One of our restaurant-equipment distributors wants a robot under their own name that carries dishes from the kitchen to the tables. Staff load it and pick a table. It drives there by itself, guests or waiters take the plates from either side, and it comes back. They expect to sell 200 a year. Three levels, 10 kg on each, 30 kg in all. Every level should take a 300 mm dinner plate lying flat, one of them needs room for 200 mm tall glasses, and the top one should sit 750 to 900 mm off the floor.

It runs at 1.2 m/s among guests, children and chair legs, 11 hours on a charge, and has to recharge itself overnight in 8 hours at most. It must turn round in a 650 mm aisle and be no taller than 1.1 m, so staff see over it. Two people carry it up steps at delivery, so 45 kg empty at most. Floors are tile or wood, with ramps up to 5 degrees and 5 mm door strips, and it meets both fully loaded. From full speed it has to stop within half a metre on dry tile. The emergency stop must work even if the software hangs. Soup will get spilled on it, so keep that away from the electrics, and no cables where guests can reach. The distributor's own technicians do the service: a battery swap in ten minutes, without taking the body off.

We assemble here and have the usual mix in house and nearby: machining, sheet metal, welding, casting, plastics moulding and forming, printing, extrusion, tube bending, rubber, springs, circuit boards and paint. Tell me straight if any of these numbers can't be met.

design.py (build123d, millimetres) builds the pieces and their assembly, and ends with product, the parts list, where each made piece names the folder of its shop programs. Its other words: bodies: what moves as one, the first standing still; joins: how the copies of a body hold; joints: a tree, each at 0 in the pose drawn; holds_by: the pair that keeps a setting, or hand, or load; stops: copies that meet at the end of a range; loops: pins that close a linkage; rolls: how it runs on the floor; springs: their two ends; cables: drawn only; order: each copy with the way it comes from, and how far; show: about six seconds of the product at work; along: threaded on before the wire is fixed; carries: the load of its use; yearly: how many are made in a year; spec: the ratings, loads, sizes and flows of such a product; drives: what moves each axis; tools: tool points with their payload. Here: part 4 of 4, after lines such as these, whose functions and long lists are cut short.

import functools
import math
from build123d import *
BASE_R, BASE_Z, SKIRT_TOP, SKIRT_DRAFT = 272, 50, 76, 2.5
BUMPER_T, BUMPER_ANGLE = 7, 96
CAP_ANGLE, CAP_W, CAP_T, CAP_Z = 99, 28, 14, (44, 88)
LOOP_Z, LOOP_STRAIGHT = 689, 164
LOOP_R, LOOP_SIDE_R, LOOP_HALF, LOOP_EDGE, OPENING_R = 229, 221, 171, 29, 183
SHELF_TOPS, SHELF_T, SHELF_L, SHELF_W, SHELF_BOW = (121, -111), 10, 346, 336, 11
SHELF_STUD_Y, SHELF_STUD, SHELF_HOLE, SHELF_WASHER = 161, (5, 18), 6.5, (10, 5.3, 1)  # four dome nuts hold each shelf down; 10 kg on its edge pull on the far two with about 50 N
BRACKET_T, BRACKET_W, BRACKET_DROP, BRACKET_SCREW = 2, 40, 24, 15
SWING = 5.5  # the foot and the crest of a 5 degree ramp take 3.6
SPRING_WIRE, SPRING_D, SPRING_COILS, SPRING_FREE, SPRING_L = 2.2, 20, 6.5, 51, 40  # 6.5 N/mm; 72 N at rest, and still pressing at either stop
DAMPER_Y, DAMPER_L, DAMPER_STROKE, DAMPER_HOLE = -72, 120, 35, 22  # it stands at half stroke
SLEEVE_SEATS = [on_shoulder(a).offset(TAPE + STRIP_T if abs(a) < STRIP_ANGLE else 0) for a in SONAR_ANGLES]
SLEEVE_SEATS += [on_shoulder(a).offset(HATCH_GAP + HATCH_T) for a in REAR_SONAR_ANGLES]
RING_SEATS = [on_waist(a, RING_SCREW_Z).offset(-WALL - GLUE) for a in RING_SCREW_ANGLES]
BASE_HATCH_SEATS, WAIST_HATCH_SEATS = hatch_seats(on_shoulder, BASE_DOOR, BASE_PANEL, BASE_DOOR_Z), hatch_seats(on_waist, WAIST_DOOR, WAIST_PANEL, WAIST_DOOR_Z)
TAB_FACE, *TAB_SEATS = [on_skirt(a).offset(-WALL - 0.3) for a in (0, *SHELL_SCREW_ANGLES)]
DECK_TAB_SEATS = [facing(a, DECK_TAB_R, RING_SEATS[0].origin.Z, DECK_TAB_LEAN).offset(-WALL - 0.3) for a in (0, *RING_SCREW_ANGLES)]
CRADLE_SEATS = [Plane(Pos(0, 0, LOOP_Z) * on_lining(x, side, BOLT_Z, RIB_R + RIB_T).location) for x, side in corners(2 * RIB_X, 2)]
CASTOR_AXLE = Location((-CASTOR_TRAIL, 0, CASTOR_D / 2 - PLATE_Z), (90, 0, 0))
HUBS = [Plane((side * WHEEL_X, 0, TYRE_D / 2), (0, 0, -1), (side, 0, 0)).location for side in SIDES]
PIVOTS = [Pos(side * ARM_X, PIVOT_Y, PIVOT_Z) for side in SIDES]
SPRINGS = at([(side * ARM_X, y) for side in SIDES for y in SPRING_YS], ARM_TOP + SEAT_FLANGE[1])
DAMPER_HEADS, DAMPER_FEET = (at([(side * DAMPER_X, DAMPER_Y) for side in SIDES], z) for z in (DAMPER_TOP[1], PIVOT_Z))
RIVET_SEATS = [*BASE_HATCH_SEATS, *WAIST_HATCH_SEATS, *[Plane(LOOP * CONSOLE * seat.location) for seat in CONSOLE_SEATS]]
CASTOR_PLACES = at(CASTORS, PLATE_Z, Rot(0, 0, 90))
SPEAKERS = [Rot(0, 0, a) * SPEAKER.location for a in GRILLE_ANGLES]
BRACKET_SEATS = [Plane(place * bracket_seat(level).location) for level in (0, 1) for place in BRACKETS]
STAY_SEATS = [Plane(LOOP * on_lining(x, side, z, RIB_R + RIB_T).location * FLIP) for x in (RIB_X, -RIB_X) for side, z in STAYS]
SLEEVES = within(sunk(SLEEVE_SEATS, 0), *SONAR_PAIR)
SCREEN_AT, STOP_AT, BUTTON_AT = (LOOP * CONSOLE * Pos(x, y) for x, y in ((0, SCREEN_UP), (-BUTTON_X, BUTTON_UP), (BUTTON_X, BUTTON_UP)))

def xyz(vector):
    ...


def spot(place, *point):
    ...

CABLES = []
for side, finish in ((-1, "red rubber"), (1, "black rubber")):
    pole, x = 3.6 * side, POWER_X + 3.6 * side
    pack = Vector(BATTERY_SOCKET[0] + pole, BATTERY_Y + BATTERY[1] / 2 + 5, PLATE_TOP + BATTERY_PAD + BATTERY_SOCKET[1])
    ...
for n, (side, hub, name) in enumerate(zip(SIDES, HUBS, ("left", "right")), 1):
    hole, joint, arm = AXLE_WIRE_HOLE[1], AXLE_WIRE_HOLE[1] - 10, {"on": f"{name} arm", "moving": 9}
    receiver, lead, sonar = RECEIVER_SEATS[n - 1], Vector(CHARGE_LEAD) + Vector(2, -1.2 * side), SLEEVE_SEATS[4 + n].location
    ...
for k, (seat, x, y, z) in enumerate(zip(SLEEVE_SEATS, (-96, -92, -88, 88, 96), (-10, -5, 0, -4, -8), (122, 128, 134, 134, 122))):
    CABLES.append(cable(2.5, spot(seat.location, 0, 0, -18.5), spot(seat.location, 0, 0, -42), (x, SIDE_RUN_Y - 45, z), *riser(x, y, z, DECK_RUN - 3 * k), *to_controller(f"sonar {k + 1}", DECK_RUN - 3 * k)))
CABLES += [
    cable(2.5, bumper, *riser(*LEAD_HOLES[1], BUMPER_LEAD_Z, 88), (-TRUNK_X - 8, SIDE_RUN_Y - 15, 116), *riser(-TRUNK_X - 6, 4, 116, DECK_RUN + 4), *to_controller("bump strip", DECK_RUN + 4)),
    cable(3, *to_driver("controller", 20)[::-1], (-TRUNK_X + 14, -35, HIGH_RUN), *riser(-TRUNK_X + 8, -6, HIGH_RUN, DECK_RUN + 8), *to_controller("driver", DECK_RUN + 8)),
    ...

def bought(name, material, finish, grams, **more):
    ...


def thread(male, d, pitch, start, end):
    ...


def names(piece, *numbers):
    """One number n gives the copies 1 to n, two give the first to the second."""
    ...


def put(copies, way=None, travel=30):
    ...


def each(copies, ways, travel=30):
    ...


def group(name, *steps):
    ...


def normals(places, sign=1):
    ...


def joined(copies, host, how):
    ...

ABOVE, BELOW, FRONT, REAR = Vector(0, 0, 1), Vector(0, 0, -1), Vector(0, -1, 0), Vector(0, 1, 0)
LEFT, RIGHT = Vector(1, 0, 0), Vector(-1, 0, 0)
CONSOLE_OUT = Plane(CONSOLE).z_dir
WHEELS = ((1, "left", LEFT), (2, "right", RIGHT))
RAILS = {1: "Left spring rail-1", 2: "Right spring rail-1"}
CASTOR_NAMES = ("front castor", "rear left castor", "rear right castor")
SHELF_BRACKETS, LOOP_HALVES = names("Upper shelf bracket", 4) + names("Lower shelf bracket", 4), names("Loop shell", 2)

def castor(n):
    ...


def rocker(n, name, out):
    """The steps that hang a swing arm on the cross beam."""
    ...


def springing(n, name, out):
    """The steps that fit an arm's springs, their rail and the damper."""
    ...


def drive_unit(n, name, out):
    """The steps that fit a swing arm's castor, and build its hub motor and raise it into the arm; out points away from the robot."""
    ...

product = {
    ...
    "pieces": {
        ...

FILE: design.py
        "Trunk grommet": bought("rubber grommet for a 40 mm hole, 40 x 32, 3 mm panel", "rubber", "black rubber", 6, flexible=True),
        "Rivet nut": bought("blind rivet nut M4, flat head, sheet 0.5-3, steel", "steel", "zinc steel", 1.38, set=True, threads=[thread(False, 4, 0.7, (0, 0, -4.2), (0, 0, -8.7))]),
        "Ring terminal": bought("uninsulated crimp ring terminal for M5, 1.5 mm2", "copper", "tin", 0.9),
        **{name: {"bought": size} for name, size in {
            "Castor nut": "CLINCH M6", "Cradle nut": "CLINCH M6", "Plate nut": "CLINCH M4", "Tab nut": "CLINCH M4", "Deck nut": "CLINCH M4", "Battery cover nut": "CLINCH M4", "Socket bracket nut": "CLINCH M4", "Speaker nut": "CLINCH M3",
            "Standoff": "STANDOFF M3x10", "Block insert": "INSERT M4x6", "Contact nut": "ISO4032 M5", "Damper nut": "ISO4032 M6", "Post stud": "ROD M8x35", "Eye screw": "TAPPING 2.9x9.5", "Shelf washer": "NYLON M5", "Hatch washer": "NYLON M4", "Damper washer": "ISO7089 M6",
            "Beam screw": "ISO4762 M5x16", "Axle cap screw": "ISO4762 M5x20", "Post screw": "ISO4762 M8x20", "Rail screw": "ISO4762 M8x20", "End cap screw": "ISO4762 M4x16",
            "Castor screw": "ISO7380 M6x10", "Tail screw": "ISO7380 M6x16", "Loop bolt": "ISO7380 M6x16", "Cover screw": "ISO7380 M4x12", "Bracket screw": "ISO7380 M4x12", "Hatch screw": "ISO7380 M4x12",
            "Shell screw": "ISO7380 M4x10", "Loop screw": "ISO7380 M4x10", "Plate screw": "ISO7380 M4x8", "Deck screw": "ISO7380 M4x8", "Gate screw": "ISO7380 M4x8", "Socket bracket screw": "ISO7380 M4x8",
            "Charging block screw": "ISO7380 M4x8", "Driver screw": "ISO7380 M4x6", "Scanner screw": "ISO7380 M3x6", "Board screw": "ISO7380 M3x6", "Speaker screw": "ISO7380 M3x6",
        }.items()},
    },
    "bodies": {
        "frame": ["Base plate-1"],
        **{f"{name} arm": [*[f"{piece}-{n}" for piece in ("Swing arm", "Axle cap", "Axle", "Lead sleeve", "Wire sleeve", "Stator key", "Stator", "Windings", "Hall board", "Stator circlip", "Wave washer",
                                                         "Cover bearing inner ring", "Drum bearing inner ring", "Castor foot")], f"Castor plate-{n + 1}", f"Damper washer-{n + 2}", f"Damper screw-{n + 2}",
                           *[copy for piece in ("Arm bush", "Axle cap screw", "Tail screw", "Spring seat") for copy in names(piece, 2 * n - 1, 2 * n)],
                           *[copy for piece in ("Castor nut", "Castor screw") for copy in names(piece, 2 * n + 3, 2 * n + 4)]] for n, name, out in WHEELS},
        **{f"{name} wheel": [*[f"{piece}-{n}" for piece in ("Drum", "Tyre", "Magnet ring", "Motor cover", "Code ring", "Shaft seal", "Cover bearing outer ring", "Drum bearing outer ring")],
                             *names("Cover screw", 6 * n - 5, 6 * n)] for n, name, out in WHEELS},
        **{f"{name} {part}": [f"Castor {part}-{n}"] for n, name in enumerate(CASTOR_NAMES, 1) for part in ("fork", "wheel")},
        **{f"{name} damper {part}": [f"Damper {part}-{n}"] for n, name, out in WHEELS for part in ("tube", "rod")},
        "stop head": ["Stop button head-1"],
        "power cap": ["Power button cap-1"],
    },
    "joins": [
        *joined(names("Castor nut", 4) + names("Plate nut", 8) + names("Tab nut", 6), "Base plate-1", "press"),
        *joined(names("Tab nut", 7, 10) + names("Deck nut", 12) + names("Standoff", 8), "Mid deck-1", "press"),
        *joined(names("Cradle nut", 4) + names("Socket bracket nut", 2), "Top deck-1", "press"),
        *joined(names("Battery cover nut", 6), "Battery cover-1", "press"),
        *joined(names("Block insert", 2), "Charging block-1", "press"),  # melted in
        *joined(names("Dock receiver", 2), "Charging block-1", "glue"),
        *joined(names("Rivet nut", 4), "Base shell-1", "stake"), *joined(names("Rivet nut", 5, 8), "Waist-1", "stake"), ["Rivet nut-9", "Loop shell-2", "stake"], ["Rivet nut-10", "Loop shell-1", "stake"],
        *joined(names("Sonar sleeve", 10), "Base shell-1", "press"), *joined(names("Sonar sleeve", 11, 14), "Base hatch-1", "press"),
        *[[f"Sonar-{(k + 1) // 2}", f"Sonar sleeve-{k}", "press"] for k in range(1, 15)],
        *joined(["Sensor strip-1", "Bump strip-1"], "Base shell-1", "glue"),
        *joined(names("Loop rib", 2), "Lining-1", "glue"),
        *joined(LOOP_HALVES, "Seam strap-1", "glue"),
        *joined(LOOP_HALVES, "Lining-1", "glue"),  # an elastic food-safe adhesive, gunned from outside into the wedge between lip and lining
        *joined(LOOP_HALVES, "Visor-1", "glue"),
        *joined(LOOP_HALVES, "Console-1", "glue"),  # a bead of sealant under its rim, which is cut for service
        *joined(names("Bolt cap", 4), "Lining-1", "press"),
        *[[f"Shelf stud-{k}", bracket, "press"] for k, bracket in enumerate(SHELF_BRACKETS, 1)],
        *joined(["Hatch gasket-1", "Vent hood-1", *names("Hatch washer", 4)], "Waist hatch-1", "glue"),
        ["Base gasket-1", "Base hatch-1", "glue"], ["Scanner seal-1", "Laser scanner-1", "glue"],
        *joined(names("Eye diffuser", 2), "Visor window-1", "glue"),
        *joined(["Visor window-1", "Depth camera-1"], "Visor-1", "glue"), ["Touch screen-1", "Console-1", "glue"],  # tape that is peeled off for service
        ["Cushion-1", "Battery gate-1", "glue"], *joined(names("Cushion", 2, 3), "Battery cover-1", "glue"),
        *joined(["Waist ring-1", "Neck seal-1", "Left grille film-1", "Right grille film-1"], "Waist-1", "glue"),
        *joined(["Battery pad-1", "Stop pad-1", "Stop pad-3"], "Base plate-1", "glue"),
        *[[f"Stop pad-{4 + k}", f"Shell post-{k}", "glue"] for k in range(1, 5)],
        *joined(names("Pivot pin", 2), "Cross beam-1", "press"),
        *[join for n, name, out in WHEELS for join in (
            *joined(names("Speaker nut", 4 * n - 3, 4 * n), f"Speaker bracket-{n}", "press"),
            *joined(names("Arm bush", 2 * n - 1, 2 * n), f"Swing arm-{n}", "press"),
            [f"Stop pad-{2 * n}", RAILS[n], "glue"],
            *joined(names("Castor nut", 2 * n + 3, 2 * n + 4), f"Castor foot-{n}", "press"),
            [f"Cover bearing inner ring-{n}", f"Axle-{n}", "press"],  # the locating bearing: a k6 fit against the collar
            *joined([f"Cover bearing outer ring-{n}", f"Shaft seal-{n}"], f"Motor cover-{n}", "press"),
            *joined([f"Tyre-{n}", f"Magnet ring-{n}"], f"Drum-{n}", "glue"),
            *joined([f"Lead sleeve-{n}", f"Wire sleeve-{n}"], f"Axle-{n}", "press"),
            [f"Drum bearing outer ring-{n}", f"Drum-{n}", "press"], [f"Code ring-{n}", f"Motor cover-{n}", "glue"], [f"Hall board-{n}", f"Windings-{n}", "glue"])],
    ],
    "joints": [
        *[joint for (n, name, out), pivot, hub in zip(WHEELS, PIVOTS, HUBS) for joint in (
            {"name": f"{name} suspension", "type": "hinge", "on": "frame", "moves": f"{name} arm", "at": xyz(pivot.position), "axis": [1, 0, 0], "range": [-SWING, SWING]},
            {"name": f"{name} wheel", "type": "hinge", "on": f"{name} arm", "moves": f"{name} wheel", "at": xyz(hub.position), "axis": [1, 0, 0]})],
        *[joint for (n, name, out), head, foot in zip(WHEELS, DAMPER_HEADS, DAMPER_FEET) for joint in (
            {"name": f"{name} damper eye", "type": "hinge", "on": "frame", "moves": f"{name} damper tube", "at": xyz(head.position), "axis": [1, 0, 0]},
            {"name": f"{name} damper", "type": "slide", "on": f"{name} damper tube", "moves": f"{name} damper rod", "at": xyz(foot.position), "axis": [0, 0, 1], "range": [-DAMPER_STROKE / 2, DAMPER_STROKE / 2]})],
        *[joint for name, body, place in zip(CASTOR_NAMES, ("frame", "left arm", "right arm"), CASTOR_PLACES) for joint in (
            {"name": f"{name} swivel", "type": "hinge", "on": body, "moves": f"{name} fork", "at": xyz(place.position), "axis": [0, 0, 1]},
            {"name": f"{name} wheel", "type": "hinge", "on": f"{name} fork", "moves": f"{name} wheel", "at": xyz((place * CASTOR_AXLE).position), "axis": [1, 0, 0]})],
        {"name": "stop button", "type": "slide", "on": "frame", "moves": "stop head", "at": xyz(STOP_AT.position), "axis": xyz(-CONSOLE_OUT), "range": [0, 5], "holds_by": ["Stop button body-1", "Stop button head-1"]},
        {"name": "power button", "type": "slide", "on": "frame", "moves": "power cap", "at": xyz(BUTTON_AT.position), "axis": xyz(-CONSOLE_OUT), "range": [0, 2.5], "holds_by": ["Power button body-1", "Power button cap-1"]},
    ],
    "stops": [{"joint": f"{name} suspension", "at": way * SWING, "between": [f"Swing arm-{n}", f"Stop pad-{2 * n - (way < 0)}"]} for n, name, out in WHEELS for way in (-1, 1)],
    "loops": [{"between": [f"{name} damper rod", f"{name} arm"], "at": xyz(foot.position), "axis": [1, 0, 0]} for (n, name, out), foot in zip(WHEELS, DAMPER_FEET)],
    "springs": [{"copy": f"Arm spring-{k + 1}", "from": [f"{WHEELS[k // 2][1]} arm", xyz(place.position)], "to": ["frame", xyz(spot(place, 0, 0, SPRING_L))]} for k, place in enumerate(SPRINGS)],
    "drives": [{"joint": f"{name} wheel", "by": [f"Stator-{n}", f"Magnet ring-{n}"], "rated": 3.5, "peak": 7, "speed": 1080, "brake": False} for n, name, out in WHEELS],
    "rolls": {"along": [0, -1, 0], "wheels": [*[[f"{name} wheel", f"Tyre-{n}"] for n, name, out in WHEELS], *[[f"{name} wheel", f"Castor wheel-{n}"] for n, name in enumerate(CASTOR_NAMES, 1)]]},
    "tools": [*[{"on": f"Shelf-{n}", "at": [0, 0, LOOP_Z + top], "payload_kg": 10} for n, top in enumerate(SHELF_TOPS, 1)], {"on": "Lining-1", "at": [0, 0, LOOP_Z - LOOP_STRAIGHT / 2 - OPENING_R], "payload_kg": 10}],
    "carries": [{"on": [copy], "newtons": 100} for copy in ("Shelf-1", "Shelf-2", "Lining-1")],
    # Rails
    #   25.6 V pack: battery, XT60, 2 x 2.5 mm2, to the power board's 30 A fuse; 26 A at the motors' peak.
    #   25.6 V drive: from the power board's relay, XT60, 2 x 2.5 mm2, to the motor driver; 2 x 12.4 A peak. A resistor charges the driver before the relay closes.
    #   25.6 V switched: through the power button to the two converters and the stop circuit; 1.5 A.
    #   29.2 V charge: the two rear contacts, 2 x 1.5 mm2, through a diode, so that they are dead off the dock; 4.2 A. The controller senses it.
    #   12 V: power board to the computer; 2 A. The computer feeds the scanner, the camera and the screen (USB, 5 V, 1.3 A) and the two speakers.
    #   5 V: power board to the controller board; 0.6 A. It feeds the seven sonars, the two dock receivers and the two eye boards, and makes its own 3.3 V.
    # Stop
    #   The button's two contacts are two channels. One is wired to the driver's quick-stop input: the driver brakes at once, without the controller or CAN.
    #   The other feeds the relay's coil; a capacitor holds it for about 2 s, until the robot stands, and then the drives are cut. The power button does the same.
    #   The controller's RUN output feeds both channels. It falls after a stop, at a touch of the bump strip and at a watchdog reset, and rises only after a reset on the screen.
    #   The controller senses both channels and the drive rail, and withholds RUN if they disagree or the relay has stuck.
    #   Without supply, the driver's dynamic brake shorts the phases: the robot can be pushed slowly, and creeps at about 0.2 m/s on a ramp of 5 degrees. It is meant for level floors.
    # Loads
    #   Left and right motor: three phases of 1 mm2, Hall sensors and encoder in one 7 mm lead through the hollow axle, to the driver's two channels.
    #   Driver: CAN from the controller board, quick stop from the power board. Controller board: serial line from the computer.
    #   Sonars, dock receivers and bump strip: inputs of the controller board, through the mid deck's holes. Scanner: USB of the computer, through the left one.
    #   The loop's leads are tied to its ribs and end in three plugs behind the waist hatch: camera, screen, and one for both buttons and the eyes. No fan: air enters through the base plate's wells, rises through the mid deck's holes and leaves by the waist hatch.
    # The frame is not part of any circuit. Each lead ends in a keyed plug that fits no board's socket with other pins, and is tied to a post, a rib or the battery cover; plugs and ties are not drawn
    "cables": CABLES,
    "order": [  # every metal thread of the castors, the drive units, the suspension and the posts is set with threadlocker
        put("Base plate-1"), put(names("Castor nut", 4) + ["Battery pad-1"], ABOVE), put(names("Plate nut", 8), BELOW), *each(names("Tab nut", 6), normals(TAB_SEATS, -1), 6), put(names("Lead grommet", 2), ABOVE),
        castor(1), put(names("Castor screw", 4), BELOW, 12),
        group("rockers", put("Cross beam-1"), *[step for wheel in WHEELS for step in rocker(*wheel)]),
        put(["Stop pad-1", "Stop pad-3"], BELOW), put("@rockers", BELOW, 70), put(names("Beam screw", 8), ABOVE),
        *[step for wheel in WHEELS for step in drive_unit(*wheel)],
        group("charging block", put("Charging block-1"), put(names("Block insert", 2), ABOVE), put(names("Charging contact", 2) + names("Dock receiver", 2), REAR), put(names("Contact nut", 2), FRONT),
              put(names("Ring terminal", 2), FRONT), put(names("Contact nut", 3, 4), FRONT)),
        put("@charging block", BELOW), put(names("Charging block screw", 2), ABOVE),
        group("scanner", put("Scanner bracket-1"), put("Laser scanner-1", ABOVE), put(names("Scanner screw", 3), BELOW, 100), put("Scanner seal-1", ABOVE)),
        group("battery cover", put("Battery cover-1"), put(names("Battery cover nut", 4) + names("Cushion", 2, 3), BELOW, 100), put(names("Battery cover nut", 5, 6), FRONT, 10), put("Motor driver-1", ABOVE), put(names("Driver screw", 4), ABOVE, 40)),
        put("@battery cover", ABOVE, 120), put("@scanner", ABOVE, 130), put(names("Plate screw", 8), ABOVE, 140),
        put(names("Lower post", 4) + names("Shell post", 4), ABOVE, 140), put(names("Post screw", 4) + names("Post screw", 9, 12), BELOW),  # a straight-edge lines up the lower posts' tapped flats
        put(names("Stop pad", 5, 8), ABOVE), *[step for wheel in WHEELS for step in springing(*wheel)],
        group("base shell", put("Base shell-1"), put("Sensor strip-1", FRONT), *each(names("Sonar sleeve", 10), normals(SLEEVES)),
              *each(names("Sonar", 5), normals(SLEEVE_SEATS, -1)), put("Bump strip-1", ABOVE, 150), *each(names("Rivet nut", 4), normals(RIVET_SEATS))),
        put("@base shell", ABOVE, 200), *each(names("Shell screw", 4), normals(TAB_SEATS[2:])), *each(names("End cap", 2), normals(TAB_SEATS)), *each(names("End cap screw", 2), normals(TAB_SEATS)),
        group("battery gate", put("Battery gate-1"), put("Cushion-1", FRONT)),
        put("Battery-1", REAR, 400), put("@battery gate", REAR, 140), put(names("Gate screw", 2), REAR, 140),
        group("mid deck", put("Mid deck-1"), put(names("Deck nut", 4), ABOVE), put(names("Deck nut", 5, 12) + names("Standoff", 8), BELOW), *each(names("Tab nut", 7, 10), normals(DECK_TAB_SEATS[1:], -1), 6),
              put(names("Trunk grommet", 3), ABOVE), put("Slot liner-1", BELOW, 60), put(names("Deck screw", 4), BELOW, 60)),
        put("@mid deck", ABOVE, 70), put(names("Post stud", 4), ABOVE, 40), put(names("Upper post", 4), ABOVE),
        *[group(f"{name} speaker", put(f"Speaker bracket-{n}"), put(names("Speaker nut", 4 * n - 3, 4 * n), -way, 10), put(f"Speaker-{n}", way, 45), put(names("Speaker screw", 4 * n - 3, 4 * n), way))
          for (n, name, out), way in zip(WHEELS, normals(SPEAKERS))],
        put(["Computer-1", "Controller board-1", "Power board-1"], ABOVE, 140), put("@left speaker", ABOVE, 140), put("@right speaker", ABOVE, 140), put(names("Deck screw", 5, 12) + names("Board screw", 8), ABOVE, 140),
        group("socket bracket", put("Socket bracket-1"), put(["Signal socket-1", *names("USB socket", 2)], REAR), put(["Signal socket nut-1", *names("USB socket nut", 2)], FRONT)),
        group("top deck", put("Top deck-1"), *each(names("Cradle nut", 4), normals(CRADLE_SEATS, -1), 10), put(names("Socket bracket nut", 2), ABOVE), put("@socket bracket", BELOW), put(names("Socket bracket screw", 2), BELOW, 60)),
        put("@top deck", ABOVE, 70), put(names("Post screw", 5, 8), ABOVE, 80),
        group("waist", put("Waist ring-1"), put("Waist-1", ABOVE, 30), put("Neck seal-1", ABOVE, 80), put(["Left grille film-1", "Right grille film-1"], BELOW), *each(names("Rivet nut", 5, 8), normals(WAIST_HATCH_SEATS))),
        put("@waist", ABOVE, 240), *each(names("Shell screw", 5, 8), normals(RING_SEATS)),
        group("window", put("Visor window-1"), put(names("Eye diffuser", 2), REAR)),
        group("console", put("Console-1"), put("Touch screen-1", CONSOLE_OUT), put(["Stop button body-1", "Stop button head-1"], CONSOLE_OUT), put(["Power button body-1", "Power button cap-1"], CONSOLE_OUT, 40),
              put(["Stop button nut-1", "Power button nut-1"], -CONSOLE_OUT, 70), put("Stop button contacts-1", -CONSOLE_OUT, 70)),
        *[group(f"bracket {k}", put(bracket), put(f"Shelf stud-{k}", BELOW, 20)) for k, bracket in enumerate(SHELF_BRACKETS, 1)],
        group("left half", put("Loop shell-1"), put("Seam strap-1", RIGHT), put("Rivet nut-10", RIVET_SEATS[9].z_dir)),
        group("right half", put("Loop shell-2"), put("Rivet nut-9", RIVET_SEATS[8].z_dir)),
        group(  # the ribs stand in a jig, and the lining is pinched and let spring out against them; every hole is in sight until the halves go on
            "loop", put("Lining-1"), *each(names("Loop rib", 2), (LEFT, RIGHT), 110), *each([f"@bracket {k}" for k in range(1, 9)], normals(BRACKET_SEATS)), *each(names("Bracket screw", 8), normals(BRACKET_SEATS)),
            *each(names("Loop standoff", 6), normals(STAY_SEATS)), put("@left half", LEFT, 200), put("@right half", RIGHT, 200), *each(names("Loop screw", 6), normals(STAY_SEATS)), put("Visor-1", FRONT + ABOVE * 0.4, 100)),
        put("@loop", ABOVE, 90), *each(names("Loop bolt", 4), normals(CRADLE_SEATS)), *each(names("Bolt cap", 4), normals(CRADLE_SEATS)),
        put(names("Eye board", 2) + ["Depth camera-1"], FRONT), put(names("Eye screw", 4), FRONT), put("@window", FRONT),
        group("base hatch", put("Base hatch-1"), put("Base gasket-1", FRONT), *each(names("Sonar sleeve", 11, 14), normals(SLEEVES[10:])), *each(names("Sonar", 6, 7), normals(SLEEVE_SEATS[5:], -1))),
        group("waist hatch", put("Waist hatch-1"), put(["Hatch gasket-1", *names("Hatch washer", 4)], FRONT), put("Vent hood-1", REAR)),
        put("@console", CONSOLE_OUT, 90), put("@base hatch", REAR, 60), put("@waist hatch", REAR, 60), *each(names("Hatch screw", 10), normals(RIVET_SEATS)),
        *[{"put": [shelf], "path": [[0, 0, SHELF_STUD[1] - BRACKET_T + 0.5], [360, 0, 0]]} for shelf in names("Shelf", 2)],
        put(names("Shelf washer", 8), ABOVE, 8), put(names("Shelf nut", 8), ABOVE, 8),  # 0.5 N m, light enough for the acrylic
    ],
    "show": [
        {"move": {"power button": 2.5}, "light": True, "seconds": 0.5},
        {"move": {f"{name} swivel": 180 for name in CASTOR_NAMES}, "light": True, "seconds": 0.8},
        {"move": {"roll": 700}, "light": True, "seconds": 2},
        {"light": True, "seconds": 0.6},
        {"move": {f"{name} swivel": 0 for name in CASTOR_NAMES}, "light": True, "seconds": 0.6},
        {"move": {"roll": 0}, "light": True, "seconds": 2},
    ],
    "spec": {
        "size": [2 * (BASE_R + CAP_T), 2 * BASE_R + BUMPER_T, LOOP_Z + LOOP_STRAIGHT / 2 + LOOP_R],
        "grams": 38000,
        "volts": 25.6,
        "run_hours": 11,
    },
}
